We sell garden and woodland machines to households. Customers who heat with wood ask for a small petrol-driven log splitter that one person can use and a vehicle can carry to the trees.

1. Volume: 3,000 a year. Factory cost: at most 450 euros.
2. It must press on the log with at least 95 kN.
3. It takes logs up to 440 mm long and 200 mm thick, laid in by hand.
4. One full travel, out and back without load, takes at most 20 s.
5. At its closest, the moving part stops 50 to 110 mm short of the part it works against. Closer is a danger to hands; farther leaves logs half split.
6. Pressing must stop when the user lets go of the control.
7. Home use: allow for 5,000 presses at full force in its life.
8. One person moves it over grass and yard. Lifting the free end must take no more than 250 N.
9. Two people lift it onto the vehicle, so the dry mass should not exceed 85 kg.
10. To fit a garden shed, it is at most 1,750 mm long, 1,000 mm wide and 750 mm high, with any chains hooked up.
11. On the road it rides off the ground in a 2 in (50.8 mm square) hitch receiver, held by a 5/8 in (16 mm) pin and backed by two safety chains.
12. It works and stands outdoors, in rain, bark and sawdust.

The maker is a general metalworking firm. It casts nothing itself, but cuts, punches, bends, presses, forges small parts, turns, mills, grinds, welds, paints and assembles. It has regular suppliers for castings, mouldings, plating, heat treatment, engines, electrical parts and fluid power.

---

**Force against cycle time**

Two needs pull against each other: 95 kN on the log, and a full cycle in 20 s, both from an engine that is cheap and light. A flywheel and rack would be quick, but its force lasts only as long as its stored energy, and it is hard to stop halfway. A hydraulic cylinder holds its force and stops when a valve closes, so I take that.

A 440 mm log needs some room to be laid in, and the pusher must end 50 to 110 mm from the wedge. A stroke of 420 mm does both. Now the bore. I allow 8% for friction and back pressure, so the piston must give 103 kN. A 70 mm bore would need 26.8 MPa, above the 25 MPa that the small gear pumps are rated for. A 90 mm bore takes 4.9 L for a cycle, which is 23 s at 13 L/min. An 80 mm bore has 5,027 mm²; at a relief pressure of 23 MPa it gives 116 kN, or about 107 kN at the log. With a 35 mm rod it takes 2.11 L out and 1.71 L back: 17.6 s at 13 L/min.

A single-stage pump of 13 L/min at 23 MPa would need 5 kW. One of 3 L/min would take 42 s to go out. A two-stage pump, 13 and 3 L/min, approaches fast and presses slowly, and its high-pressure stage needs only 1.15 kW of oil power. At the 80% efficiency usual for gear pumps that is 1.44 kW at the shaft, so a 79 cc engine of 1.6 kW should be enough, to be tested at relief pressure, and that choice serves the cost aim more than any other.

**A beam loaded from above**

The machine lies flat: upright, the log and the cylinder above it would pass 750 mm. The wedge is fixed at the free end and a plate pushes the log onto it, so the split halves drop away from engine and user. The wedge stands 132 mm high, past the middle of a 200 mm log.

The rod's axis lies 123 mm above the middle of the beam, so the beam is bent as well as stretched. A bare 70 x 100 x 5 box tube would see about 390 MPa, more than S355 yields at. I weld a 6 mm strip along each side and a 6 mm trough on top. Away from the joints, the worst place is then the plain stretch of trough near the wedge: 147 MPa from bending (107 kN x 112 mm over 3.64 million mm⁴) plus 36 MPa of pull, 183 MPa in all.

The tube is also the oil tank, with about 5.3 L of room. A separate tank would add mass, seams and brackets. The suction port lies on the floor and the return tube ends 300 mm farther in, so returning oil doesn't go straight back to the pump.

A wedge welded only on top of the beam would load its two 100 mm long side welds, of 10 mm leg, to nearly 300 MPa. Instead its tang runs down through roof and floor, and the two welds stand 110 mm apart. With the log's force 63 mm above the upper weld, the lower one takes 61 kN. The wedge is 25 mm wear steel of 450 HB, hard as bought; it is laser-cut, its bevels are milled, and it is preheated for welding.

The cylinder hangs by two 32 mm trunnions in its head, which lie in slots in two 10 mm cheeks. A pin at the closed end would need a beam 300 mm longer. Pressing drives the trunnions into the slots' ends; the bolted retaining plates only hold them on the return stroke. The cheeks pass their load into the saddle, the spacers, the gussets and the trough's wings, which butt on them.

At 100 mm thick all along, the barrel would weigh 11.7 kg. It needs that thickness only at the head's weld, where it rests on the beam's end, and round the port and the cap's thread. Between them it is turned to 92 mm, which saves 3.9 kg for a few minutes more on the lathe. The 6 mm wall that is left sees about 166 MPa at relief pressure, under half of what S355 yields at. The tube is bought stress-relieved, so that the turning doesn't warp its bore.

The push plate's shoe wraps the trough's raised edges with hemmed lips, so it can neither lift nor turn. The rod's end bears on the floor of a socket, and an M10 cross bolt only pulls the plate back.

**Engine, valve and hoses**

From starter to pump the drive is 463 mm long. Behind the cylinder it would make the machine 1,791 mm long before any handle, so it sits beside the beam. A cast aluminium stand centres the pump on the engine, with a jaw coupling between them. At 3,000 a year a die for this one piece is reasonable, and only its end faces, washer seats and holes are machined.

The valve stands on a nipple in the cylinder head, which saves a hose and puts the lever near the log's end. Its spool centres by spring when pressing; on the return it latches and lets go as the pressure rises. Valve, pump, hoses, seals, engine, wheels and chains are bought.

**Rolling and carrying**

The axle goes under the engine deck, near the heavy end, with 254 mm solid-tyred wheels that cannot go flat. A leg holds up the wedge end, where a bent-rod handle swings in a sleeve. For the road, a 50.8 mm shank points out on the side away from the engine. It sits close to the estimated centre of mass, so the machine hangs level. Its mount is bolted under the beam with eight M12 bolts, and comes off for owners without a receiver.

**Making and assembling it**

Nearly everything else is sawn stock, laser-cut plate with a few press-brake bends, or plain turning, which needs no dies. Plates bend over at least their own thickness, except at the shoe's tight hems, which want a cold-forming grade. Frame parts are powder-coated, small fittings zinc-plated and the rod hard-chromed, against the weather.

The beam is welded, wedge first and caps after, then flushed, leak-tested and coated. Leg, deck, wheels, handle and hitch mount go on. The finished cylinder is lowered ahead of the cheeks' slots, slid back into them and retained; the push plate slides onto the trough and is bolted to the rod. Valve, engine with pump, and hoses follow; then oil.

**Check against the brief**

- Volume: not shown; the hours of welding and turning for 3,000 a year have to be worked out. Cost: not costed, so parts and labour must be added up against 450 euros before release; the small engine, the beam as tank and the flat-cut steelwork serve it.
- Force: 116 kN at the piston, an estimated 107 kN at the log; to be tested.
- Log: length met, with 494 mm at the wedge's top, the tightest place. Whether a 200 mm log always parts fully is to be tested.
- Cycle: 17.6 s at rated flow, met.
- Closest approach: 76 mm at the plate's top and 93 mm at its foot, met.
- Letting go: met on the pressing stroke by the spring-centred spool. One lever leaves a hand free, which can be crushed at the log. Before release every machine needs a control that presses only while both hands hold it, which adds cost and mass. How a second handle is linked to the spool, so that it centres when either hand lets go, has still to be worked out.
- Life: to be tested. The weak spot is the weld where the trough's wings meet the cheeks, at about 300 MPa; I estimate 16,000 full presses there. A knot high on the wedge also takes its welds to some 200 MPa.
- Lifting: about 220 N with oil, an estimate to be tested. The grip comes up to only 420 mm, so the user stoops; the handle must become longer, and telescope to clear the ground when it hangs. Pulling the machine over grass is also to be tested.
- Mass: missed. I estimate 92 kg dry against 85, even with the barrel turned down. The heavy sections answer the 107 kN, and loading by two people will be hard. Before release at least 7.5 kg more, plus whatever the two-hand control, the longer handle and any filter or sump add, must come out of the beam and the hitch mount, which takes some of the welds' spare life. Which of their plates can be thinner has to be worked out weld by weld. The model has none of these changes yet: it still has the single lever, the short handle and the full 92 kg.
- Size: met, against 1,750 x 1,000 x 750 mm. It is 1,557 mm long with the handle held straight out, 867 mm wide over shank and axle, and 670 mm high with the lever at its most upright.
- Receiver: 50.8 mm shank, 16 mm pin and two chains, met by size; the fit of the coated shank is to be tried, and the mount's strength under road shocks worked out.
- Weather: to be tested.

Two more points stay open. The suction port stays covered only on slopes to about 4 degrees; the buyer must be asked whether that will do, or the port needs a deeper sump. And there is no oil filter, so the tank must be clean when it is closed; a return filter must be added unless the pump's maker agrees to go without.

design.py (build123d, millimetres) builds the pieces and their assembly, and ends with product, the parts list, where each made piece names the folder of its shop programs. Its other words: bodies: what moves as one, the first standing still; joins: how the copies of a body hold; joints: a tree, each at 0 in the pose drawn; after: joints that move first; holds_by: the pair that keeps a setting, or hand, or load; stops: copies that meet at the end of a range; order: each copy with the way it comes from, and how far; show: about six seconds of the product at work; comes_out: pulls right out; slack: loose by nature, but captive; bends: pressed aside as the other moves; carries: the load of its use; yearly: how many are made in a year; spec: the ratings, loads, sizes and flows of such a product; turn: leaves its place by turning. Part 1 of 3:

FILE: design.py
from functools import cache
from math import cos, pi, radians, sin, tan

from build123d import *

# The beam runs along +y from its wedge end; x = 0 is its middle.

# Beam, which is also the oil tank
TUBE_W, TUBE_H, TUBE_L, TUBE_R = 70, 100, 1018, 10
TUBE_WALL = 5
BEAM_Z = 139
BEAM_MID, BEAM_TOP = BEAM_Z + TUBE_H / 2, BEAM_Z + TUBE_H
THIN, PLATE, STOUT, THICK = 5, 6, 8, 10  # plate gauges
STRIP_Y, STRIP_L, STRIP_Z, STRIP_H = 10, 714, 157, 72
VENT_Y, VENT_Z, VENT_D, WINDOW_W, WINDOW_Z = 300, 222, 10, 24, 215
WING, WING_Y, WING_L, WING_R, WING_BEND, WING_LEG = 35, 226, 501, 15, 8, 19
TROUGH, TAIL = [(PLATE, 47.5, [(WING, WING_BEND, leg)]) for leg in (WING_LEG, 0)]  # thickness, half of the flat, bends (angle, inside radius, leg)
BED_W, BED_Y, BED_L, RAMP_L, RAMP_H = 100, 5, 150, 16, 9  # the ramp leads the log up from the trough, and is the groove for their weld
WEDGE_Y, WEDGE_L, WEDGE_H, WEDGE_T, WEDGE_BEVEL, WEDGE_LEAN, WEDGE_LAND = 12, 100, 132, 25, 34, 8, 0.6
# The wedge's tang runs down through the beam, so that its two welds take the log's moment as shear, 110 mm apart
TANG_HEEL, TANG_L, TANG_TOE, TANG_OUT, PLATE_GAP, SLOT_GAP, SLOT_R = 4, 44, 20, 6, 0.3, 1, 3
TANG_H, EDGE_SLOPE = THICK + TUBE_H + TANG_OUT, tan(radians(WEDGE_LEAN))
WEDGE_OUTLINE = [(0, 0), (TANG_HEEL, 0), (TANG_HEEL, -TANG_H), (TANG_HEEL + TANG_L, -TANG_H), (TANG_HEEL + TANG_L, TANG_TOE - TANG_H),
                 *[(WEDGE_L + EDGE_SLOPE * y, y) for y in (-THICK - TUBE_WALL, WEDGE_H)], (EDGE_SLOPE * WEDGE_H, WEDGE_H)]
TANG_SLOTS = [(1, WEDGE_L - TANG_HEEL), (-1, TANG_L)]  # in the tube's roof and floor: side, the tang's length there
SLOT_RELIEFS = [(side * (WEDGE_T / 2 + SLOT_GAP - SLOT_R), SLOT_R - SLOT_GAP) for side in (1, -1)]  # relieved corners let the tang's back bear on the slot's end
SADDLE_Y, SADDLE_L = 732, 158
TROUGH_NOSE = WING_Y - BED_Y - BED_L
TROUGH_TAIL = SADDLE_Y - WING_Y - WING_L  # it fills the room between the cheeks
WING_TRIM = [(0, WING_L), (WING_LEG, WING_L - 2.5), (WING_LEG, WING_L)]  # each wing's end is cut aslant, and butts on its cheek's leaning edge
CHEEK_X, CHEEK_L, CHEEK_Z, CHEEK_KNEE, CHEEK_TOP = 56, 117, 182, 225, 364
SLOT_TILT, KEEPER_BACK, KEEPER_PITCH = 13, 26, 57
GUSSET_Z = 177
REAR_W, REAR_Z = 74, 137
SUCTION_Z, RETURN_Z = 155, 214  # the suction port lies on the floor, and is the drain too
RETURN_D, RETURN_WALL, RETURN_R = 25, 2, 50
RETURN_PATH = [(0, 0, 0), (0, -60, 0), (-16, -120, -56), (-16, -300, -56)]  # past the dipstick, to end 23 mm under the lowest level
FILLER_Y, FILLER_X, FILLER_Z, FILLER_TILT = 915, 56, 269, 35
NECK_D, NECK_L, NECK_TAP, PLUG_D, PLUG_PITCH = 30, 68, 22, 22, 2
NECK_MOUTH = 22.5  # countersunk, to start the plug
PLUG_THREAD, PLUG_RELIEF, PLUG_CAP, PLUG_WING, WING_T = 15, 4, 5, 10, 5
RING_BORE, RING_D, RING_T, RING_GAP = 18, 27, 2, 1.75  # fingers squeeze the plug's rubber ring by an eighth
DIP_D, DIP_PITCH, DIP_L, DIP_SEAT, DIP_THREAD = 4, 0.7, 85, 8, 14  # M4, locked by a nut
DIP_MARKS = (6, 13)  # low and full, from the tip: 56 and 62 mm of oil with the ram in
BLOCK, BLOCK_H, BLOCK_YS = 20, 29, (875, 975)
BLOCK_TAP, BLOCK_DRILL = 17, 22  # M10
BLOCK_X = (TUBE_W + BLOCK) / 2

# Cylinder: 80 bore at 23 MPa gives 116 kN, and 107 kN at the log, which strains the beam to 183 MPa
AXIS_Z, CYL_D, ROD_D = 312, 100, 35
BORE, STROKE, RELIEF_BAR = 80, 420, 230
HEAD_Y, HEAD_L, HEAD_BORE, TRUNNION_Y = 728, 50, ROD_D + 0.4, 754
SPIGOT_L, HEAD_STOP, STOP_D, OIL_D, OIL_R = 5, 2, 46, 8, 29
WELD_D, WELD_W = 82, 5  # head and barrel meet in a 60 degree vee, 9 deep and backed by the spigot: 45 MPa at relief
WIPER, ROD_SEAL, GUIDE = (41, 2.5, 4), (43, 10, 8), (38, 30, 15)  # groove diameter, start, width
WIPER_MOUTH = ROD_D + 3  # room for the wiper's lip, ISO 6195
TRUNNION_D, TRUNNION_SEAT, TRUNNION_X, COLLAR_D = 32, 32.6, 73, 40
POCKET_X, POCKET_BEVEL, COLLAR_GRIP = 34, 3.5, 0.04  # each trunnion is pressed in, then welded in the bevel with a 5 mm fillet over it
COLLAR_L, TRUNNION_L = CHEEK_X - 1 - POCKET_X, TRUNNION_X - POCKET_X
BARREL_Y, BARREL_L = HEAD_Y + HEAD_L, 545
WAIST_D, WAIST_LEAD = 92, 8  # the barrel is turned down to save 3.9 kg, but stays thick at its weld, on the rear cap and round its port
WAISTS = [(20, TUBE_L - BARREL_Y - 7), (TUBE_L + THICK - BARREL_Y + 7, BARREL_L - 75)]
BARREL_WAISTS = [point for a, b in WAISTS for point in ((CYL_D, a), (WAIST_D, a + WAIST_LEAD), (WAIST_D, b - WAIST_LEAD), (CYL_D, b))]
PORT_Y, BOSS_D, BOSS_FOOT, BOSS_SEAT, BOSS_H = 1278, 28, 34, 47, 23
CAP_T = 5
CAP_THREAD, CAP_PITCH, CAP_SCREW, CAP_L, CAP_GROOVE, SPANNER_PITCH = 90, 2, 16, 37, (76.4, 4, 4.8), 60
CAP_BORE, CAP_BORE_L, LEAD_L = 82, 58, 4  # the port opens into this counterbore, so the piston seal passes it untouched
BARREL_MOUTH = [(CAP_THREAD - CAP_PITCH, BARREL_L - CAP_SCREW - 4), (CAP_BORE + 3, BARREL_L - CAP_SCREW - 4), (CAP_BORE, BARREL_L - CAP_SCREW - 9),
                (CAP_BORE, BARREL_L - CAP_BORE_L), (BORE, BARREL_L - CAP_BORE_L - LEAD_L)]
PISTON_D, PISTON_L, PISTON_SEAL, PISTON_RING, WEAR_RING, STUD_D, STUD_PITCH = BORE - 0.4, 54, (69, 25, 4.2), (28, 8, 3.4), (77, 34, 15), 24, 2
PISTON_Y, CAP_Y = BARREL_Y + SPIGOT_L + HEAD_STOP + STROKE, BARREL_Y + BARREL_L - CAP_L
SKIRT_D, SKIRT_BORE, SKIRT_L, SKIRT_HOLE_Z = 62, 44, CAP_Y - PISTON_Y - PISTON_L, -8

# Ports are Rc1/2 and studs R1/2, the 1:16 taper thread of ISO 7-1, which wedges tight and seals on its flanks:
# hand-tight at the gauge length, then nearly three turns by spanner, with sealant. Hose nuts are G1/2 and seal on a cone.
PIPE_D, PIPE_PITCH, PIPE_CORE, PIPE_GAUGE, PIPE_L, PIPE_BORE, PIPE_TAPER, PIPE_OUT = 20.955, 1.814, 18.6, 8.2, 13, 11, 1 / 16, 21
PORT_DEPTH = 26

# Push plate
FACE_Y, FACE_W, FACE_TOP, FACE_BEVEL = 625, 90, 367, 4
SHOE_Y, SHOE_L, SHOE_Z = FACE_Y + FACE_BEVEL, 80, BEAM_TOP + PLATE + 0.3
HEM_R, HEM_RISE = 5, 7
SHOE = (PLATE, FACE_W / 2, [(WING + HEM_RISE, 6, 16), (-180 - HEM_RISE, HEM_R, 12)])  # each hem wraps a wing with 1 mm of play, and its lip lies flat under it
SHOE_TOP = SHOE_Z + PLATE
HEEL_L, SOCKET_D, SOCKET_L, CROSS_Y = 28, 45, 37, 17
NOSE_D, NOSE_L, SOCKET_BORE = 33, SOCKET_L + 1, 33.5  # the rod's nose is turned down, so that its cross hole passes the seals' lips untouched
RIB_L, RIB_H, RIB_ANGLE, SOCKET_FLOOR = 36, 42, 50, 10
BACK_Y = FACE_Y + STOUT
ROD_Y = BACK_Y + SOCKET_FLOOR
ROD_L, ROD_SHOULDER = CAP_Y - ROD_Y, PISTON_Y - ROD_Y

# Valve, fittings and hoses
VALVE_Z, VALVE_FOOT, VALVE_SIDE, VALVE_TOP, SIDE_PORT, REAR_PORT = 440, 25, 46, 22, 24, 43
LEVER_Y, LEVER_L, LEVER_LEAN, LEVER_SWING = -76, 195, 23, 12
TOP_W, TOP_L, TOP_T, TOP_EDGE, TOP_PITCH, TOP_Y = 84, 133, 1.5, 13, 62, -22
NIPPLE_L = VALVE_Z - VALVE_FOOT - AXIS_Z - CYL_D / 2 + 2 * PIPE_L
NIPPLE_AF, NIPPLE_FLAT = 18, 20
ELBOW_PORT, ELBOW_HOSE, FERRULE_IN, FERRULE_END, HOSE_D, HOSE_BORE = 22, 30, 40, 64, 25, 12.7
CONE = [(0, ELBOW_HOSE - 4), (12.4, ELBOW_HOSE - 4), (19.3, ELBOW_HOSE + 2), (0, ELBOW_HOSE + 2)]  # 60 degree sealing cone, ISO 8434-6
BARB_D, BARB_L, BEAD_D, BEAD_L, FITTING_AF, FITTING_HEX, FITTING_STUD = 19, 28, 21, 7, 27, 8, PIPE_L + 5
SUCTION_BORE = 15  # 1.2 m/s at 13 L/min

# Deck, wheels, leg and handle
DECK_X, DECK_L, DECK_Y, DECK_W, DECK_T = -359, 425, 931, 146, 4
DECK = (DECK_T, DECK_W / 2 - 2 * DECK_T, [(-90, DECK_T, 28)])
WHEEL_D, WHEEL_W, RIM_D, AXLE_D, AXLE_L, HUB_IN, HUB_OUT, TREADS = 254, 70, 142, 16, 611, 47, 34, 60
AXLE_X, AXLE_Y = DECK_X + DECK_L / 2, DECK_Y + DECK_W / 2 - DECK_T - AXLE_D / 2
HALF_TRACK = DECK_L / 2 + 1 + HUB_IN
AXLE_PIN, COTTER_X = 2.5, HALF_TRACK + HUB_OUT + 4.6
LEG_Y, LEG_W, LEG_X, LEG_FOOT, LEG_TOP, LEG_BOLT_Z, LEG_PITCH, TAB_H = 127, 80, 18, 36, 137, 120, 56, 35
PAD_W, PAD_H, PAD_PITCH, PAD_X, PAD_WEB = 32, 20, 48, -3, 9
LEG = (THIN, LEG_FOOT - 2 * THIN, [(90, THIN, LEG_TOP - PAD_H - 2 * THIN)])
SLEEVE_D, SLEEVE_BORE, SLEEVE_L, SLEEVE_Z = 22, 12.4, 40, 215
SLEEVE_Y = -THIN - SLEEVE_D / 2
HANDLE_D, HANDLE_R, HANDLE_PIN, HANDLE_PIN_X, GRIP_D, GRIP_BORE, GRIP_L = 12, 15, 2, -22, 16, 11, 82
HANDLE_SWING = (-40.9, 157)  # it meets the front cap at both ends
HANDLE = [(-28, 0, 0), (34, 0, 0), (34, -44, -58), (34, -72, -192), (-63, -72, -192)]

# Hitch mount, for a 2 in receiver and its 5/8 in pin
FLANGE_Y, FLANGE_L, FLANGE_W, HITCH_BOLT_X, HITCH_BOLT_YS = 445, 404, 132, 52, (464, 596, 728, 830)
CHANNEL_W, NOTCH_X = 156, 61
CHANNEL = (PLATE, CHANNEL_W / 2 - PLATE - 8, [(-90, 8, 19)])
HITCH_Y, HITCH, HITCH_WALL, HITCH_R, HITCH_X, HITCH_L = 779, 60, 4, 9, -73, 353
HITCH_Z = BEAM_Z - 2 * PLATE - HITCH / 2
SHANK, SHANK_WALL, SHANK_R, SHANK_END, PIN_X = 50.8, 4, 6, 415, 347
SHANK_L = 197
SHANK_Z = HITCH_Z - HITCH / 2 + HITCH_WALL + SHANK / 2  # it lies on the tube's floor when it is welded
PIN_D, PIN_L, PIN_TAIL, PIN_BEND, PIN_R, PIN_HOLE, CLIP_D = 16, 85, 56, 35, 24, 7, 3.5  # 68 mm between clip and bend, for a receiver 63.5 wide
PIN_Y = HITCH_Y - SHANK / 2 - 22
CHAIN_X, CHAIN_Z = -36, 86
LINK_PITCH, LINK_W, LINK_WIRE, LINKS = 37, 24, 6.5, 15
CHAIN_WASHER = (10.5, 25, 4)

# Engine and pump drive
ENGINE_X, ENGINE_Y, ENGINE_L, CRANK_H = -184, 792, 230, 80
ENGINE_BOLTS = [(x, y) for x in (-80, 40) for y in (108, 178)]
CRANK_D, CRANK_KEY, ENGINE_PILOT, ENGINE_PITCH = 15.875, 4.76, 41.3, 65  # SAE J609: 5/8 in shaft, 5/16-24 on a 92 circle
PUMP_SHAFT, PUMP_KEY, PUMP_PILOT, PUMP_PITCH = 12.7, 3.18, 45.2, 50.8  # 4F17 four-bolt pump flange
PUMP_FLANGE, PUMP_L, PUMP_SIDE, PUMP_PORT = 10, 133, 44, 111
STAND_L, STAND_T, STAND_IN, STAND_SKIRT, STAND_LEG, STAND_HOLE, PILOT_L = 100, 5, 18, 16, 24, 34, 3
STAND_ENDS, STAND_STOCK, FLANGE_DRAFT, DRAFT, SEAT_R = (82, 70), 1, 1, 2.5, 8.4
GUARD_Y, GUARD_L, GUARD_Z, GUARD_PITCH, GUARD_SCREW_Z, GUARD_T = 44, 72, -20, 44, -8, 1
GUARD_R, GUARD_EDGE, TONGUE_W, TONGUE_L = 1.5, 6.4, 30, 11
GUARD = (GUARD_T, STAND_LEG - GUARD_R + (GUARD_Z + GUARD_T + GUARD_R) * tan(radians(DRAFT)), [(90 - DRAFT, GUARD_R, 16)])
BUSH_BORE, BUSH_D, BUSH_L, HUB_D, HUB_L, JAW_L, JAW_BORE, JAW_ANGLE, KEY_L = 16, 22, 15, 32, 28, 10, 20, 36, 25
HUB_Y = PILOT_L + BUSH_L
HUB_GRIP, END_FLOAT = 0.025, 1  # the engine's hub is warmed and pushed up to its bushing; the pump's stands clear of the spider
PUMP_HUB = STAND_L - HUB_Y - 2 * HUB_L - JAW_L - 1 - END_FLOAT

# Fasteners by thread size
CLEAR = {4: 4.5, 6: 6.6, 8: 9, 10: 11, 12: 13.5}
HEX = {4: (7, 2.8), 7.94: (12.7, 5.2), 8: (13, 5.3), 10: (16, 6.4), 12: (18, 7.5), 24: (36, 15)}  # across flats, head height
WASHER = {4: (4.3, 9, 0.8), 8: (8.4, 16, 1.6), 10: (10.5, 20, 2), 12: (13, 24, 2.5), 16: (17, 30, 3)}
LOCK = {4: (4.1, 7.6, 0.9), 6: (6.1, 11.8, 1.6), 8: (8.1, 14.8, 2), 10: (10.2, 18.1, 2.2), 12: (12.2, 21.1, 2.5)}

UP = (Align.CENTER, Align.CENTER, Align.MIN)
CUT = Mode.SUBTRACT
RIGHT, LEFT, FRONT, REAR, DOWN = Plane.YZ.location, Rot(0, -90, 0), Plane.XZ.location, Rot(-90, 0, 0), Rot(180, 0, 0)


def disc(d, start, end, mode=Mode.ADD, at=Pos()):
    """A round from start to end along the z axis of at."""
    with Locations(at * Pos(0, 0, start)):
        Cylinder(d / 2, end - start, align=UP, mode=mode)


def brick(x0, x1, y0, y1, z0, z1, mode=Mode.ADD):
    with Locations((x0, y0, z0)):
        Box(x1 - x0, y1 - y0, z1 - z0, align=Align.MIN, mode=mode)


def groove(d, start, width, outside=None):
    """A groove to diameter d: in a bore, or in a round of that outside diameter."""
    with Locations((0, 0, start)):
        add(make_ring(d, outside + 1, width) if outside else make_ring(1, d, width), mode=CUT)


def turned(*points):
    """A half section, (diameter, z), ready to revolve about z."""
    with BuildSketch(Plane.XZ) as half:
        Polygon(*[(d / 2, z) for d, z in points], align=None)
    return half.sketch


def taper(tip, way=1, stock=0):
    """The (diameter, z) points of an R1/2 stud, from its tip at z inward."""
    small = PIPE_D - PIPE_GAUGE * PIPE_TAPER + stock
    return [(small - 3, tip), (small + 1.5 * PIPE_TAPER, tip + way * 1.5), (PIPE_OUT, tip + way * (PIPE_OUT - small) / PIPE_TAPER)]


def folded(t, flat, bends, both=True):
    """The section of a bent plate, across y."""
    with BuildSketch(Plane.XZ) as section:
        with BuildLine():
            leg = Line((0, t / 2), (flat, t / 2))
            for angle, radius, length in bends:
                arc = JernArc(leg @ 1, leg % 1, radius + t / 2, angle)
                leg = Line(arc @ 1, arc @ 1 + (arc % 1) * length) if length else arc
        trace(line_width=t)
        if both:
            mirror(about=Plane.YZ)
    return section.sketch


def wire(points, d, radius, wall=0):
    """Round stock or tube, bent through the points."""
    with BuildPart() as part:
        with BuildLine() as path:
            FilletPolyline(*points, radius=radius)
        with BuildSketch(Plane(points[0], z_dir=Vector(points[1]) - points[0])):
            Circle(d / 2)
            if wall:
                Circle(d / 2 - wall, mode=CUT)
        sweep(path=path.line)
    return part.part


@cache
def make_ring(bore, d, t):
    with BuildPart() as part:
        with BuildSketch():
            Circle(d / 2)
            Circle(bore / 2, mode=CUT)
        extrude(amount=t)
    return part.part


def make_plate(w, h, t, r=0, holes=(), d=0):
    with BuildPart() as part:
        with BuildSketch():
            RectangleRounded(w, h, r) if r else Rectangle(w, h)
            if holes:
                with Locations(*holes):
                    Circle(d / 2, mode=CUT)
        extrude(amount=t)
    return part.part


def box_tube(w, h, wall, r, length):
    with BuildPart() as part:
        with BuildSketch():
            RectangleRounded(w, h, r)
            RectangleRounded(w - 2 * wall, h - 2 * wall, r - wall, mode=CUT)
        extrude(amount=length)
    return part.part


# ---- Beam weldment
FILLER = Pos(FILLER_X, FILLER_Y, FILLER_Z) * Rot(0, FILLER_TILT, 0)
HITCH_HOLES = [(x, y - FLANGE_Y - FLANGE_L / 2) for x in (-HITCH_BOLT_X, HITCH_BOLT_X) for y in HITCH_BOLT_YS]
KEEPER_HOLES = [Rot(0, 0, SLOT_TILT) * Pos(-KEEPER_BACK, side * KEEPER_PITCH / 2) for side in (1, -1)]


def make_beam_tube():
    with BuildPart() as part:
        add(REAR * box_tube(TUBE_W, TUBE_H, TUBE_WALL, TUBE_R, TUBE_L))
        disc(NECK_D + 0.2, -NECK_L - 2, 0, CUT, Pos(0, 0, -BEAM_MID) * FILLER)
        disc(VENT_D, 0, TUBE_W, CUT, Pos(0, VENT_Y, VENT_Z - BEAM_MID) * LEFT)  # breather's thread
        for side, length in TANG_SLOTS:
            with BuildSketch(), Locations((0, WEDGE_Y + TANG_HEEL)):
                RectangleRounded(WEDGE_T + 2 * SLOT_GAP, length + SLOT_GAP, SLOT_R, align=(Align.CENTER, Align.MIN))
                with Locations(*SLOT_RELIEFS):
                    Circle(SLOT_R)
            extrude(amount=side * TUBE_H, mode=CUT)
    return part.part


def make_front_cap():
    return make_plate(TUBE_W - 4, TUBE_H - 4, THIN, TUBE_R - 2)


def make_rear_cap():
    """Its top edge carries the barrel."""
    with BuildPart() as part:
        with BuildSketch():
            Rectangle(REAR_W, AXIS_Z - CYL_D / 2 - REAR_Z, align=(Align.CENTER, Align.MIN))
            with Locations((0, SUCTION_Z - REAR_Z), (0, RETURN_Z - REAR_Z)):
                Circle(PIPE_D / 2, mode=CUT)
        extrude(amount=THICK)
    return part.part


def make_return_tube():
    return wire(RETURN_PATH, RETURN_D, RETURN_R, RETURN_WALL)


def make_side_strip():
    with BuildPart() as part:
        with BuildSketch():
            Rectangle(STRIP_L, STRIP_H, align=Align.MIN)
            with Locations((STRIP_L, 0)):
                RectangleRounded(32, 36, 10, mode=CUT)
            with Locations((VENT_Y - STRIP_Y, STRIP_H)):
                SlotCenterToCenter(2 * (STRIP_Z + STRIP_H - WINDOW_Z), WINDOW_W, rotation=90, mode=CUT)
        extrude(amount=PLATE)
    return part.part


def make_trough():
    with BuildPart() as part:
        extrude(folded(*TROUGH), WING_L, dir=(0, 1, 0))
        corners = part.edges().group_by(Axis.Y)[0].sort_by(Axis.X)
        fillet([corners[0], corners[-1]], WING_R)
        with BuildSketch(Plane(Pos(TROUGH[1], 0, PLATE + WING_BEND) * Rot(0, -WING, 0)).offset(-WING_BEND)):
            Polygon(*WING_TRIM, align=None)
        mirror(extrude(amount=-PLATE, mode=CUT), Plane.YZ, mode=CUT)
        brick(-TROUGH[1], TROUGH[1], -TROUGH_NOSE, 0, 0, PLATE)
        extrude(folded(*TAIL), WING_L + TROUGH_TAIL, dir=(0, 1, 0))
    return part.part


def wedge_plate_blank():
    back, tip = WEDGE_Y - BED_Y + TANG_HEEL - PLATE_GAP, WEDGE_Y - BED_Y + WEDGE_L + 1
    half, shoulder = WEDGE_T / 2 + PLATE_GAP, tip - 1 - WEDGE_BEVEL
    with BuildSketch() as blank:
        Rectangle(BED_W, BED_L, align=(Align.CENTER, Align.MIN))
        Polygon((-half, back), (half, back), (half, shoulder), (WEDGE_LAND, tip), (-WEDGE_LAND, tip), (-half, shoulder), align=None, mode=CUT)
    return blank.sketch


def make_wedge_plate():
    with BuildPart() as part:
        extrude(wedge_plate_blank(), THICK)
        with BuildSketch(Plane.YZ):
            Polygon((BED_L - RAMP_L, THICK), (BED_L, THICK - RAMP_H), (BED_L, THICK), align=None)
        extrude(amount=BED_W, both=True, mode=CUT)
    return part.part

def make_wedge():
    """Lies flat: x toward the edge, y up."""
    with BuildPart() as part:
        with BuildSketch():
            Polygon(*WEDGE_OUTLINE, align=None)
        extrude(amount=WEDGE_T / 2, both=True)
        with BuildSketch(Plane((WEDGE_L, 0, 0), (cos(radians(WEDGE_LEAN)), -sin(radians(WEDGE_LEAN)), 0), (-EDGE_SLOPE, -1, 0))):
            Polygon((0, WEDGE_LAND / 2), (0, WEDGE_T / 2), (-WEDGE_BEVEL, WEDGE_T / 2), align=None)
            mirror(about=Plane.XZ)
        extrude(amount=2 * WEDGE_H, both=True, mode=CUT)
    return part.part


def make_saddle():
    with BuildPart() as part:
        with BuildSketch():
            Rectangle(2 * CHEEK_X, CHEEK_L, align=(Align.CENTER, Align.MIN))
            Rectangle(BED_W, SADDLE_L, align=(Align.CENTER, Align.MIN))
        extrude(amount=THICK)
    return part.part

def make_cheek():
    """Drawn about the trunnion's seat."""
    front, top = SADDLE_Y - TRUNNION_Y, CHEEK_TOP - AXIS_Z
    rear, brow = front + CHEEK_L, front - (CHEEK_TOP - CHEEK_KNEE) * tan(radians(SLOT_TILT))
    with BuildPart() as part:
        with BuildSketch() as outline:
            Polygon((front, CHEEK_Z - AXIS_Z), (rear, CHEEK_Z - AXIS_Z), (rear, BEAM_TOP - AXIS_Z), (rear - 21, top), (brow, top), (front, CHEEK_KNEE - AXIS_Z), align=None)
            fillet(outline.vertices().group_by(Axis.Y)[-1].sort_by(Axis.X)[-1], 12)
            fillet(outline.vertices().sort_by(Axis.X)[0], 22)
            with Locations(Rot(0, 0, SLOT_TILT) * Pos(-30, 0)):
                SlotCenterToCenter(60, TRUNNION_SEAT, mode=CUT)
            with Locations(*KEEPER_HOLES):
                Circle(5, mode=CUT)
        extrude(amount=THICK)
    return part.part


def make_cheek_spacer():
    return make_plate(CHEEK_X - TUBE_W / 2, CHEEK_L, STOUT)


def make_cheek_gusset():
    return make_plate(CHEEK_X + THICK - TUBE_W / 2, CHEEK_KNEE - GUSSET_Z, STOUT)


def make_retaining_plate():
    with BuildPart() as part:
        with BuildSketch():
            with Locations(Rot(0, 0, SLOT_TILT) * Pos(-KEEPER_BACK, 0)):
                SlotCenterToCenter(KEEPER_PITCH, 28, rotation=90)
            Circle(TRUNNION_SEAT / 2, mode=CUT)
            with Locations(*KEEPER_HOLES):
                Circle(CLEAR[10] / 2, mode=CUT)
        extrude(amount=PLATE)
    return part.part


def make_hitch_flange():
    return make_plate(FLANGE_W, FLANGE_L, PLATE, 14, HITCH_HOLES, CLEAR[12])


def make_deck_block():
    with BuildPart() as part:
        Box(BLOCK, BLOCK, BLOCK_H, align=UP)
        revolve(turned((0, 0), (10, 0), (10, BLOCK_TAP), (8.5, BLOCK_TAP), (8.5, BLOCK_DRILL), (0, BLOCK_DRILL + 2.5)), mode=CUT)
    return part.part


def make_handle_sleeve():
    return make_ring(SLEEVE_BORE, SLEEVE_D, SLEEVE_L)


def make_leg_tab():
    return make_plate(LEG_W, TAB_H, PLATE, 0, [(side * LEG_PITCH / 2, LEG_BOLT_Z - BEAM_Z + TAB_H / 2) for side in (1, -1)], CLEAR[8])


def make_filler_neck():
    with BuildPart() as part:
        disc(NECK_D, -NECK_L, 0)
        disc(PLUG_D - PLUG_PITCH, -NECK_L, 0, CUT)
        disc(PLUG_D, -NECK_TAP, 0, CUT)
        revolve(turned((0, 0), (NECK_MOUTH, 0), (0, -NECK_MOUTH / 2)), mode=CUT)
    return part.part


def make_dipstick_plug():
    with BuildPart() as part:
        disc(NECK_D, 0, PLUG_CAP + PLUG_WING)
        for side in (1, -1):
            with Locations((0, side * (NECK_D + WING_T) / 2, PLUG_CAP)):
                Box(2 * NECK_D, NECK_D, PLUG_WING, align=UP, mode=CUT)
        revolve(turned((0, -PLUG_THREAD), (PLUG_D - 3, -PLUG_THREAD), (PLUG_D, 1.5 - PLUG_THREAD), (PLUG_D, 0), (0, 0)))
        groove(PLUG_D - 3, -PLUG_RELIEF, PLUG_RELIEF, PLUG_D)
        disc(DIP_D, -PLUG_THREAD, DIP_SEAT + 2 - PLUG_THREAD, CUT)
        revolve(turned((0, -PLUG_THREAD), (DIP_D - DIP_PITCH, -PLUG_THREAD), (DIP_D - DIP_PITCH, 0), (0, 0.6)), mode=CUT)
    return part.part


def make_dipstick():
    with BuildPart() as part:
        disc(DIP_D, -DIP_L, 0)
        for mark in DIP_MARKS:
            groove(DIP_D - 0.8, mark - DIP_L, 1, DIP_D)
    return part.part


def make_suction_fitting():
    with BuildPart() as part:
        with BuildSketch():
            RegularPolygon(FITTING_AF / 2, 6, major_radius=False)
        extrude(amount=FITTING_HEX)
        end = FITTING_HEX + BARB_L
        revolve(turned((0, -FITTING_STUD), *taper(-FITTING_STUD), (PIPE_OUT, 0), (BEAD_D, 0), (BEAD_D, end - 4), (BARB_D - 1.5, end), (0, end)))
        groove(BARB_D + 0.5, FITTING_HEX, BARB_L - BEAD_L, BEAD_D)
        disc(SUCTION_BORE, -FITTING_STUD, end, CUT)
    return part.part


# ---- Cylinder: z runs from the rod end to the closed end, y is up
def make_head():
    face, port = HEAD_L + SPIGOT_L, Pos(0, 0, TRUNNION_Y - HEAD_Y)
    with BuildPart() as part:
        revolve(turned((0, 0), (CYL_D - 4, 0), (CYL_D, 2), (CYL_D, HEAD_L - WELD_W), (WELD_D, HEAD_L), (BORE - 0.1, HEAD_L), (BORE - 0.1, face), (STOP_D, face), (STOP_D, face + HEAD_STOP), (0, face + HEAD_STOP)))
        disc(HEAD_BORE, 0, face + HEAD_STOP, CUT)
        disc(WIPER_MOUTH, 0, WIPER[1], CUT)
        for seat in (WIPER, ROD_SEAL, GUIDE):
            groove(*seat)
        pocket = turned((0, POCKET_X), (COLLAR_D, POCKET_X), (COLLAR_D, CYL_D / 2 - POCKET_BEVEL), (COLLAR_D + 2 * POCKET_BEVEL + 2, CYL_D / 2 + 1), (0, CYL_D / 2 + 1))
        with Locations(port * RIGHT, port * LEFT):
            add(revolve(pocket, mode=Mode.PRIVATE), mode=CUT)
        disc(PIPE_CORE, CYL_D / 2 - PORT_DEPTH, CYL_D, CUT, port * REAR)
        disc(PIPE_D, CYL_D / 2 - PIPE_L - 3, CYL_D, CUT, port * REAR)
        disc(OIL_D, TRUNNION_Y - HEAD_Y, face, CUT, Pos(0, OIL_R, 0))  # oil way to the rod side
    return part.part


def make_trunnion():
    with BuildPart() as part:
        disc(COLLAR_D + COLLAR_GRIP, 0, COLLAR_L)
        disc(TRUNNION_D, COLLAR_L, TRUNNION_L)
        ends = part.edges().sort_by(Axis.Z)
        chamfer([ends[0], ends[-1]], 1)
    return part.part


def make_barrel():
    end, port = BARREL_L, Pos(0, 0, PORT_Y - BARREL_Y) * REAR
    with BuildPart() as part:
        revolve(turned((BORE, 0), (WELD_D, 0), (CYL_D, WELD_W), *BARREL_WAISTS, (CYL_D, end), (CAP_THREAD, end), (CAP_THREAD, end - CAP_SCREW - 1), (CAP_THREAD - CAP_PITCH, end - CAP_SCREW - 1), *BARREL_MOUTH))
        disc(BOSS_FOOT + 0.2, BOSS_SEAT, CYL_D, CUT, port)
        disc(PIPE_BORE, 0, CYL_D, CUT, port)
    return part.part


def make_port_boss():
    with BuildPart() as part:
        revolve(turned((PIPE_CORE, 0), (BOSS_FOOT, 0), (BOSS_FOOT, 3), (BOSS_D, 7), (BOSS_D, BOSS_H), (PIPE_D, BOSS_H), (PIPE_D, BOSS_H - PIPE_L - 3), (PIPE_CORE, BOSS_H - PIPE_L - 3)))
    return part.part


def make_end_cap():
    """z = 0 is its inner face. Its skirt stands round the piston's nut and stops the piston."""
    screw = CAP_L - CAP_SCREW
    with BuildPart() as part:
        revolve(turned((0, 2), (STUD_D + 2, 2), (STUD_D + 2, -1), (SKIRT_BORE, -1), (SKIRT_BORE, -SKIRT_L), (SKIRT_D, -SKIRT_L), (SKIRT_D, 0),
                       (CAP_BORE - 2.1, 0), (CAP_BORE - 0.1, 1), (CAP_BORE - 0.1, screw), (CAP_THREAD - 3, screw), (CAP_THREAD, screw + 1.5), (CAP_THREAD, CAP_L),
                       (CYL_D, CAP_L), (CYL_D, CAP_L + CAP_T - 1), (CYL_D - 2, CAP_L + CAP_T), (0, CAP_L + CAP_T)))
        disc(OIL_D, -SKIRT_D, SKIRT_D, CUT, Pos(0, 0, SKIRT_HOLE_Z) * RIGHT)
        groove(*CAP_GROOVE, CAP_BORE)
        groove(CAP_THREAD - 3, CAP_L - 4, 4, CAP_THREAD)
        with GridLocations(SPANNER_PITCH, 0, 2, 1):
            disc(8, CAP_L + CAP_T - 8, CAP_L + CAP_T, CUT)  # for a pin spanner
    return part.part


def make_rod():
    with BuildPart() as part:
        revolve(turned((0, 0), (NOSE_D - 2, 0), (NOSE_D, 1), (NOSE_D, NOSE_L), (ROD_D, NOSE_L + LEAD_L), (ROD_D, ROD_SHOULDER), (STUD_D, ROD_SHOULDER), (STUD_D, ROD_L - 1.5), (STUD_D - 3, ROD_L), (0, ROD_L)))
        disc(CLEAR[10], -ROD_D, ROD_D, CUT, Pos(0, 0, CROSS_Y) * RIGHT)
    return part.part


def make_piston():
    with BuildPart() as part:
        disc(PISTON_D, 0, PISTON_L)
        chamfer(part.edges().filter_by(GeomType.CIRCLE), 1)
        disc(STUD_D + 0.05, 0, PISTON_L, CUT)
        groove(*PISTON_SEAL, BORE)
        groove(*WEAR_RING, BORE)
        groove(*PISTON_RING)
    return part.part


# ---- Push plate
def make_push_face():
    with BuildPart() as part:
        with BuildSketch() as outline:
            Rectangle(FACE_W, FACE_TOP - SHOE_TOP, align=(Align.CENTER, Align.MIN))
            chamfer(outline.vertices().group_by(Axis.Y)[-1], 10)
        extrude(amount=STOUT)
        chamfer(part.edges().group_by(Axis.Y)[0].sort_by(Axis.Z)[-1], FACE_BEVEL)
    return part.part


def make_shoe():
    with BuildPart() as part:
        extrude(folded(*SHOE), SHOE_L, dir=(0, 1, 0))
    return part.part


def make_heel():
    return make_plate(FACE_W, HEEL_L, THICK)


def make_socket():
    """z = 0 is its floor, which takes the rod's thrust; the cross bolt only pulls it back."""
    with BuildPart() as part:
        disc(SOCKET_D, -SOCKET_FLOOR, SOCKET_L)
        disc(SOCKET_BORE, 0, SOCKET_L, CUT)
        disc(CLEAR[10], -SOCKET_D, SOCKET_D, CUT, Pos(0, 0, CROSS_Y) * RIGHT)
    return part.part


def make_rib():
    with BuildPart() as part:
        with BuildSketch():
            Polygon((0, 0), (RIB_L, 0), (RIB_L, 3), (3, RIB_H), (0, RIB_H), align=None)
        extrude(amount=STOUT)
    return part.part


# ---- Valve mounting
def make_nipple():
    with BuildPart() as part:
        revolve(turned((PIPE_BORE, -NIPPLE_L / 2), *taper(-NIPPLE_L / 2), *taper(NIPPLE_L / 2, -1)[::-1], (PIPE_BORE, NIPPLE_L / 2)))
        with GridLocations(NIPPLE_AF + 4, 0, 2, 1):
            Box(4, PIPE_OUT, NIPPLE_FLAT, mode=CUT)
    return part.part


def make_valve_plate():
    return make_plate(TOP_W, TOP_L, TOP_T, 8, [(side * TOP_PITCH / 2, TOP_EDGE - TOP_L / 2) for side in (1, -1)], CLEAR[6])


# ---- Deck, leg and handle
DECK_SCREWS = [(x, y) for x in (-BLOCK_X, BLOCK_X) for y in BLOCK_YS]
ENGINE_SCREWS = [(ENGINE_X + x, ENGINE_Y + y) for x, y in ENGINE_BOLTS]
DECK_HOLES = [(y - DECK_Y, DECK_X + DECK_L - x, d) for places, d in ((DECK_SCREWS, CLEAR[10]), (ENGINE_SCREWS, CLEAR[8])) for x, y in places]


def make_deck():
    with BuildPart() as part:
        extrude(folded(*DECK), DECK_L, dir=(0, 1, 0))
        for x, y, d in DECK_HOLES:
            disc(d, 0, DECK_T, CUT, Pos(x, y))
    return part.part


def make_axle():
    with BuildPart() as part:
        disc(AXLE_D, -AXLE_L / 2, AXLE_L / 2)
        for z in (-COTTER_X, COTTER_X):
            disc(AXLE_PIN + 0.2, -AXLE_D, AXLE_D, CUT, Pos(0, 0, z) * REAR)
    return part.part


def make_leg():
    with BuildPart() as part:
        extrude(folded(*LEG, both=False), LEG_W / 2, both=True)
        for side in (1, -1):
            disc(CLEAR[8], 0, THIN, CUT, Pos(PAD_X - LEG_X + LEG_FOOT, side * PAD_PITCH / 2))
            disc(CLEAR[8], 0, LEG_FOOT, CUT, Pos(0, side * LEG_PITCH / 2, LEG_BOLT_Z - PAD_H) * RIGHT)
    return part.part


def make_foot_pad():
    with BuildPart() as part:
        with BuildSketch(Plane.XY.offset(PAD_H)):
            RectangleRounded(PAD_W, LEG_W, 6)
        extrude(amount=-PAD_H, taper=10)
        with GridLocations(0, PAD_PITCH, 1, 2):
            disc(8.4, 0, PAD_H, CUT)
            disc(17, 0, PAD_H - PAD_WEB, CUT)
        with BuildSketch(Plane.XY.offset(PAD_H)):
            RectangleRounded(16, 22, 3)
        extrude(amount=-14, taper=2, mode=CUT)
    return part.part


def make_handle():
    with BuildPart() as part:
        add(wire(HANDLE, HANDLE_D, HANDLE_R))
        disc(HANDLE_PIN + 0.2, -HANDLE_D, HANDLE_D, CUT, Pos(HANDLE_PIN_X, 0, 0))
    return part.part


def make_grip():
    return make_ring(GRIP_BORE, GRIP_D, GRIP_L)


# ---- Hitch mount
def make_hitch_channel():
    with BuildPart() as part:
        extrude(folded(*CHANNEL), FLANGE_L / 2, both=True)
        with Locations((0, HITCH_Y - FLANGE_Y - FLANGE_L / 2)), GridLocations(2 * NOTCH_X + HITCH, 0, 2, 1):
            Box(HITCH, HITCH + 1, HITCH, mode=CUT)
        with Locations(*HITCH_HOLES):
            disc(CLEAR[12], 0, PLATE, CUT)
    return part.part


def make_hitch_tube():
    with BuildPart() as part:
        add(box_tube(HITCH, HITCH, HITCH_WALL, HITCH_R, HITCH_L))
        disc(CLEAR[10], -HITCH, HITCH, CUT, Pos(0, CHAIN_Z - HITCH_Z, CHAIN_X - HITCH_X) * RIGHT)
    return part.part


def make_shank():
    with BuildPart() as part:
        add(box_tube(SHANK, SHANK, SHANK_WALL, SHANK_R, SHANK_L))
        disc(PIN_D + 0.5, -SHANK, SHANK, CUT, Pos(0, 0, SHANK_L - SHANK_END + PIN_X) * RIGHT)
    return part.part


def make_hitch_cap():
    return make_plate(HITCH - 4, HITCH - 4, THIN, 7)


def make_hitch_pin():
    with BuildPart() as part:
        add(wire([(0, 0, 0), (0, PIN_L, 0), (0, PIN_L + PIN_TAIL * cos(radians(PIN_BEND)), PIN_TAIL * sin(radians(PIN_BEND)))], PIN_D, PIN_R))
        chamfer(part.edges().filter_by(GeomType.CIRCLE).filter_by(lambda e: not 1 < e.center().Y < PIN_L + PIN_R), 1.5)
        disc(CLIP_D + 0.5, -PIN_D, PIN_D, CUT, Pos(0, PIN_HOLE, 0) * RIGHT)
    return part.part


# ---- Pump drive
def stand_casting():
    """Two flanges and an arch, open below; it parts at z = 0. y runs from the engine to the pump."""
    slope, lean, inner = tan(radians(DRAFT)), tan(radians(FLANGE_DRAFT)), STAND_T + 0.98
    web, deep = inner + STAND_STOCK, 2 * STAND_IN
    with BuildPart() as room:
        with BuildSketch(Plane.XZ):
            Circle(STAND_IN)
            Polygon((-STAND_IN, 0), (-STAND_IN - deep * slope, -deep), (STAND_IN + deep * slope, -deep), (STAND_IN, 0), align=None)
        extrude(amount=-STAND_L)
        with BuildSketch(Plane.YZ):
            Polygon((inner - deep * lean, -deep), (STAND_L - inner + deep * lean, -deep), (STAND_L - inner - deep * lean, deep), (inner + deep * lean, deep), align=None)
        extrude(amount=deep, both=True, mode=Mode.INTERSECT)
    with BuildPart() as part:
        for size, y in zip(STAND_ENDS, (inner - web / 2, STAND_L - inner + web / 2)):
            with BuildSketch(), Locations((0, y)):
                Rectangle(size, web)
            extrude(amount=size / 2, both=True, taper=FLANGE_DRAFT)
        fillet(part.edges().filter_by(Axis.Y).filter_by(lambda e: abs(e.center().Z) > 1), 8)
        with BuildSketch(Plane.XZ.offset(-STAND_T / 2)) as arch:
            Circle(STAND_LEG)
            Polygon((-STAND_LEG, 0), (STAND_SKIRT * slope - STAND_LEG, -STAND_SKIRT), (STAND_LEG - STAND_SKIRT * slope, -STAND_SKIRT), (STAND_LEG, 0), align=None)
            with Locations((0, -STAND_SKIRT)):
                Rectangle(2 * deep, deep, align=(Align.CENTER, Align.MAX), mode=CUT)
            fillet(arch.vertices().filter_by(lambda v: v.Y < -1), 1.5)
        extrude(amount=STAND_T - STAND_L)
        add(room.part, mode=CUT)
        roots = part.edges().filter_by(lambda e: e.bounding_box().size.Y < 1 and 4 < e.center().Y < STAND_L - 4)
        fillet(roots.filter_by(lambda e: max(abs(e.center().X), abs(e.center().Z)) < STAND_LEG + 1), 1)
    return part.part

GUARD_SCREWS = [Rot(0, 0, turn) * Pos(STAND_LEG, 0, 0) * Rot(0, DRAFT, 0) * Pos(0, y * (1 if turn == 0 else -1), GUARD_SCREW_Z) * RIGHT
                for turn in (0, 180) for y in (GUARD_Y - GUARD_PITCH / 2, GUARD_Y + GUARD_PITCH / 2)]
STAND_FACES = [(REAR, ENGINE_PILOT, ENGINE_PITCH), (Pos(0, STAND_L, 0) * FRONT, PUMP_PILOT, PUMP_PITCH)]


def make_pump_stand():
    with BuildPart() as part:
        add(stand_casting())
        for face, pilot, pitch in STAND_FACES:
            disc(200, -5, 0, CUT, face)
            disc(pilot, 0, PILOT_L + 0.5, CUT, face)
            disc(STAND_HOLE, 0, STAND_T + 2, CUT, face)
            with Locations(face), GridLocations(pitch, pitch, 2, 2):
                disc(CLEAR[8], 0, STAND_T + 2, CUT)
            with BuildSketch(Plane(face * Pos(0, pitch / 2 - SEAT_R, STAND_T + 3) * REAR)):  # flat seats for the washers
                with GridLocations(pitch + 40 - 2 * SEAT_R, 0, 2, 1):
                    SlotCenterToCenter(40, 6)
            seats = extrude(amount=30, mode=CUT)
            mirror(seats, Plane.XY, mode=CUT)
        for screw in GUARD_SCREWS:
            disc(4, -8, 1, CUT, screw)
    return part.part

def make_guard():
    with BuildPart() as part:
        extrude(folded(*GUARD), GUARD_L / 2, both=True)
        brick(-TONGUE_W / 2, TONGUE_W / 2, 0, GUARD_L / 2 + TONGUE_L, 0, GUARD_T)  # closes the gap between the pump's nuts
        for screw in GUARD_SCREWS:
            disc(CLEAR[4], -1, 2, CUT, Pos(0, -GUARD_Y, -GUARD_Z) * screw)
    return part.part


def make_bushing():
    return make_ring(BUSH_BORE, BUSH_D, BUSH_L)


def sector(angle, inner, outer, height):
    with BuildPart() as part:
        revolve(turned((inner, 0), (outer, 0), (outer, height), (inner, height)), revolution_arc=angle)
    return Rot(0, 0, -angle / 2) * part.part


def key_top(shaft, key):
    return round(shaft / 2 + key / 2, 1)


def coupling(shaft, key):
    with BuildPart() as part:
        disc(HUB_D, 0, HUB_L)
        with Locations((0, 0, HUB_L)), PolarLocations(0, 3, 60):
            add(sector(JAW_ANGLE, JAW_BORE, HUB_D, JAW_L))
        disc(shaft, 0, HUB_L, CUT)
        brick(0, key_top(shaft, key), -key / 2, key / 2, 0, HUB_L, CUT)
    return part.part


def make_engine_coupling():
    return coupling(CRANK_D - HUB_GRIP, CRANK_KEY)


def make_pump_coupling():
    with BuildPart() as part:
        add(coupling(PUMP_SHAFT, PUMP_KEY))
        disc(6, 0, HUB_D, CUT, Pos(0, 0, HUB_L / 2) * REAR)
    return part.part


# ---- Bought: fasteners and seals
@cache
def make_bolt(d, length):
    across, head = HEX[d]
    with BuildPart() as part:
        with BuildSketch():
            RegularPolygon(across / 2, 6, major_radius=False)
        extrude(amount=head)
        revolve(turned((across, head), (2 * across, head), (2 * across, head - 0.3 * across)), mode=CUT)
        disc(d, -length, 0)
    return part.part


@cache
def make_nut(d, height, collar=0):
    across = HEX[d][0]
    with BuildPart() as part:
        with BuildSketch():
            RegularPolygon(across / 2, 6, major_radius=False)
        extrude(amount=height - collar)
        disc(across - 0.5, 0, height)
        disc(d, 0, height, CUT)
    return part.part


@cache
def make_socket_screw(d, length, head):
    with BuildPart() as part:
        disc(head, 0, d)
        disc(d, -length, 0)
        with BuildSketch(Plane.XY.offset(d)):
            RegularPolygon(d / 2 - 1, 6, major_radius=False)
        extrude(amount=-d / 2, mode=CUT)
    return part.part


@cache
def make_pan_screw(d, length):
    with BuildPart() as part:
        disc(2 * d, 0, 0.77 * d)
        fillet(part.edges().sort_by(Axis.Z)[-1], 0.4 * d)
        disc(d, -length, 0)
        with Locations((0, 0, 0.77 * d)), PolarLocations(0, 2, 0, 180):
            Box(d, d / 5, 0.7 * d, mode=CUT)
    return part.part


def make_set_screw():
    with BuildPart() as part:
        disc(6, -10, 0)
        chamfer(part.edges().sort_by(Axis.Z)[0], 1)
        with BuildSketch():
            RegularPolygon(1.5, 6, major_radius=False)
        extrude(amount=-3.5, mode=CUT)
    return part.part


def make_lock_washer(d):
    with BuildPart() as part:
        add(make_ring(*LOCK[d]))
        brick(0, 2 * d, -0.3, 0.3, 0, d, CUT)
    return part.part


@cache
def make_split_pin(d, shaft):
    """Through a shaft along x, its legs bent round it."""
    with BuildPart() as part:
        disc(d - 0.2, -shaft / 2 - 1, shaft / 2 + 1)
        with Locations(Pos(0, 0, shaft / 2 + 1.2 * d) * RIGHT):
            Torus(0.8 * d, 0.25 * d)
        add(Rot(0, 90, 0) * Pos(0, 0, -0.4 * d) * sector(100, shaft + 0.1, shaft + d + 0.1, 0.8 * d))
    return part.part


def make_r_clip():
    return wire([(-26, 0, 0), (36, 0, 0), (52, 0, -3), (58, 0, 14), (44, 0, 27), (28, 0, 20), (15, 0, 3.5), (0, 0, 10.3), (-15, 0, 3.5), (-26, 0, 9)], CLIP_D, 7)


def make_o_ring(bore, cord):
    with BuildPart() as part:
        Torus((bore + cord) / 2, cord / 2)
    return part.part


def make_seal(seat, lip, width):
    """It lies in a groove of diameter seat; its two lips press at diameter lip."""
    waist = lip + 0.3 * (seat - lip)
    with BuildPart() as part:
        revolve(turned((seat, 0.1), (waist, 0.1), (lip, width / 4), (waist, width / 2), (lip, 0.75 * width), (waist, width - 0.1), (seat, width - 0.1)))
    return part.part


def make_guide_ring(bore, d, width):
    with BuildPart() as part:
        add(make_ring(bore, d, width - 0.2))
        brick(0, d, -1, 1, 0, width, CUT)
    return part.part


def make_key(size):
    with BuildPart() as part:
        brick(-size, 0, -size / 2, size / 2, 0, KEY_L)
    return part.part


def make_spider():
    with BuildPart() as part:
        disc(JAW_BORE - 1, 0, JAW_L + 1)
        with PolarLocations(0, 6, 30):
            add(sector(60 - JAW_ANGLE, JAW_BORE - 4, HUB_D, JAW_L + 1))
    return part.part


def make_breather():
    """Its two valves stay shut against oil that slops over it, on a slope or on the road."""
    with BuildPart() as part:
        with BuildSketch():
            RegularPolygon(7, 6, major_radius=False)
        extrude(amount=12)
        disc(VENT_D, -8, 0)
        disc(3, -8, 2, CUT)
        disc(2, -7, 7, CUT, Pos(0, 0, 9) * RIGHT)
    return part.part


# ---- Bought: hydraulics
def make_elbow():
    """The port's leg points down, the hose's leg along x."""
    with BuildPart() as part:
        brick(-11, 14, -11, 11, -14, 11)
        chamfer(part.edges().filter_by(Axis.Y).group_by(Axis.Z)[-1].sort_by(Axis.X)[0], 9)
        chamfer(part.edges().filter_by(Plane.XZ).filter_by(lambda e: e.center().X < 13 and e.center().Z > -13), 4)
        revolve(turned((0, -ELBOW_PORT - PIPE_L), *taper(-ELBOW_PORT - PIPE_L), (PIPE_OUT, -12), (0, -12)))
        disc(PIPE_D, 12, ELBOW_HOSE, at=RIGHT)
        for leg in (DOWN, RIGHT):
            disc(PIPE_BORE, -3, 40, CUT, leg)
        revolve(Rot(0, 90, 0) * turned(*CONE), Axis.X, mode=CUT)
    return part.part


def make_hose_end():
    """Swivel nut and crimped ferrule; z = 0 is the elbow's corner."""
    with BuildPart() as part:
        with BuildSketch(Plane.XY.offset(17)):
            RegularPolygon(13.5, 6, major_radius=False)
        extrude(amount=17)
        disc(22, 34, 37)
        disc(HOSE_D + 4, 36, FERRULE_END)
        with Locations((0, 0, FERRULE_IN)), PolarLocations(HOSE_D / 2 + 2, 8):
            Box(1.6, 7, FERRULE_END, align=UP, mode=CUT)
        disc(PIPE_D, 0, ELBOW_HOSE + 1, CUT)
        revolve(turned(*CONE))
        disc(PIPE_BORE, 0, FERRULE_END, CUT)
        disc(HOSE_D, FERRULE_IN, FERRULE_END, CUT)
    return part.part


def make_hose(first, last, start, end, bore, lead, tail, *poles):
    """It leaves both ends along their z axes, straight from start to end, and is drawn toward the poles."""
    a, b = Plane(first), Plane(last)
    with BuildPart() as part:
        with BuildLine() as path:
            Line(a.offset(start).origin, a.offset(end).origin)
            Bezier(a.offset(end).origin, a.offset(end + lead).origin, *poles, b.offset(end + tail).origin, b.offset(end).origin)
            Line(b.offset(end).origin, b.offset(start).origin)
        with BuildSketch(a.offset(start)):
            Circle(HOSE_D / 2)
            Circle(bore / 2, mode=CUT)
        sweep(path=path.line)
    return part.part


def make_hose_clamp():
    with BuildPart() as part:
        add(make_ring(HOSE_D - 0.4, HOSE_D + 1.2, 10))
        brick(-8, 8, HOSE_D / 2 + 0.1, HOSE_D / 2 + 8, 0, 10)
        disc(7, 8, 14, at=Pos(0, HOSE_D / 2 + 4.5, 5) * RIGHT)
    return part.part


def make_valve():
    """About the spool's axis, over the rod-side port."""
    with BuildPart() as part:
        brick(-22, 22, -44, 80, -20, 20)
        brick(-28, 28, -18, 62, -VALVE_FOOT, 12)
        chamfer(part.edges().filter_by(Axis.Z).filter_by(lambda e: abs(e.center().X) > 27), 5)
        for y in (-40, 72):
            with Locations((0, y, 0)):
                add(FRONT * box_tube(50, 46, 3.8, 4, 0.8), mode=CUT)
        with BuildSketch(Plane.YZ):
            with Locations((SIDE_PORT, 0)):
                RegularPolygon(19, 8, major_radius=False, rotation=22.5)
        extrude(amount=VALVE_SIDE, both=True)
        with Locations((0, TOP_Y, 0)), GridLocations(TOP_PITCH, 0, 2, 1):
            disc(14, -12, VALVE_TOP)
        brick(-TOP_PITCH / 2, TOP_PITCH / 2, TOP_Y - 6, TOP_Y + 24, -12, 16)
        with Locations((0, -44, 0)), GridLocations(32, 0, 2, 1):
            for z in (-14, 14):
                add(Pos(0, 0, z) * FRONT * make_socket_screw(5, 1, 8.5))
        relief = Pos(-32, 0, 4) * FRONT
        for d, start, end in ((22, -10, 46), (17, 46, 56), (12, 56, 73)):
            disc(d, start, end, at=relief)
        revolve(Rot(-90, 0, 0) * turned((0, 80), (40, 80), (40, 130), (43, 130), (43, 136), (36, 136), (30, 168), (26, 170), (0, 170)), Axis.Y)  # spring and detent cap
        with Locations(REAR), GridLocations(30, 30, 2, 2):
            disc(9, 84, 129, CUT)
        disc(16, 44, 8 - LEVER_Y, at=FRONT)
        for swing in (-LEVER_SWING, 0, LEVER_SWING):
            with Locations(Pos(0, LEVER_Y, 0) * Rot(LEVER_LEAN + swing, 0, 0)):
                Box(5.2, 8, 40, mode=CUT)
        disc(4.1, -8, 8, CUT, Pos(0, LEVER_Y, 0) * RIGHT)
        disc(PIPE_BORE, -VALVE_SIDE, VALVE_SIDE, CUT, Pos(0, SIDE_PORT, 0) * RIGHT)
        for port in VALVE_PORTS:
            disc(PIPE_D, -PIPE_L - 2, 0, CUT, port)
        with Locations((0, TOP_Y, 0)), GridLocations(TOP_PITCH, 0, 2, 1):
            disc(6, VALVE_TOP - 10, VALVE_TOP, CUT)
    return part.part


VALVE_PORTS = [Pos(-VALVE_SIDE, SIDE_PORT, 0) * LEFT, Pos(VALVE_SIDE, SIDE_PORT, 0) * RIGHT, Pos(0, 0, -VALVE_FOOT) * DOWN, Pos(0, REAR_PORT, -VALVE_FOOT) * DOWN]


def make_valve_lever():
    with BuildPart() as part:
        brick(-2.5, 2.5, -4, 4, -7, 14)
        disc(4, -7, 7, at=RIGHT)
        disc(12, 14, LEVER_L)
        disc(8, LEVER_L, LEVER_L + 14)
    return part.part


def make_valve_knob():
    with BuildPart() as part:
        revolve(turned((0, 0), (13, 0), (18, 38), (0, 38)))
        fillet(part.edges().sort_by(Axis.Z)[-1], 6)
        disc(7.95, 0, 16, CUT)
    return part.part


def make_pump():
    """About its mounting face; y runs to the rear."""
    with BuildPart() as part:
        add(REAR * make_plate(70, 70, PUMP_FLANGE, 8, [(x * PUMP_PITCH / 2, y * PUMP_PITCH / 2) for x in (1, -1) for y in (1, -1)], CLEAR[8]))
        disc(PUMP_PILOT - 0.05, -PILOT_L, 50, at=REAR)
        with BuildSketch(Plane.XZ.offset(-48)) as body:
            Rectangle(2 * PUMP_SIDE, 90)
            chamfer(body.vertices(), 26)
            RectangleRounded(2 * PUMP_SIDE, 54, 3)
        extrude(amount=48 - PUMP_L)
        port = Pos(0, PUMP_PORT, 0)
        disc(BARB_D + 0.5, 0, PUMP_SIDE + BARB_L, at=port * RIGHT)
        disc(SUCTION_BORE, -PUMP_SIDE, PUMP_SIDE + BARB_L, CUT, port * RIGHT)
        disc(PIPE_D, PUMP_SIDE - PIPE_L - 2, PUMP_SIDE, CUT, port * LEFT)
        disc(PUMP_SHAFT + 0.05, -PILOT_L, 40, CUT, REAR)
        disc(20.1, 29.9, 40.1, CUT, REAR)
    return part.part


def keyed_shaft(d, key, start, end, seat, collar, play=0):
    with BuildPart() as part:
        disc(d - play, start, end)
        disc(20, collar, collar + 10)
        brick(key_top(d, key) - key - 0.1, d, -key / 2, key / 2, seat, seat + KEY_L, CUT)
    return part.part


def make_pump_shaft():
    return keyed_shaft(PUMP_SHAFT, PUMP_KEY, -40, PUMP_HUB + HUB_L - 1, PUMP_HUB + 1, -40, 0.03)


def make_crankshaft():
    with BuildPart() as part:
        add(keyed_shaft(CRANK_D, CRANK_KEY, -40, HUB_Y + HUB_L - 1, HUB_Y + 1, -40))
        disc(20, -30, PILOT_L)
        disc(30, -40, -30)
    return part.part
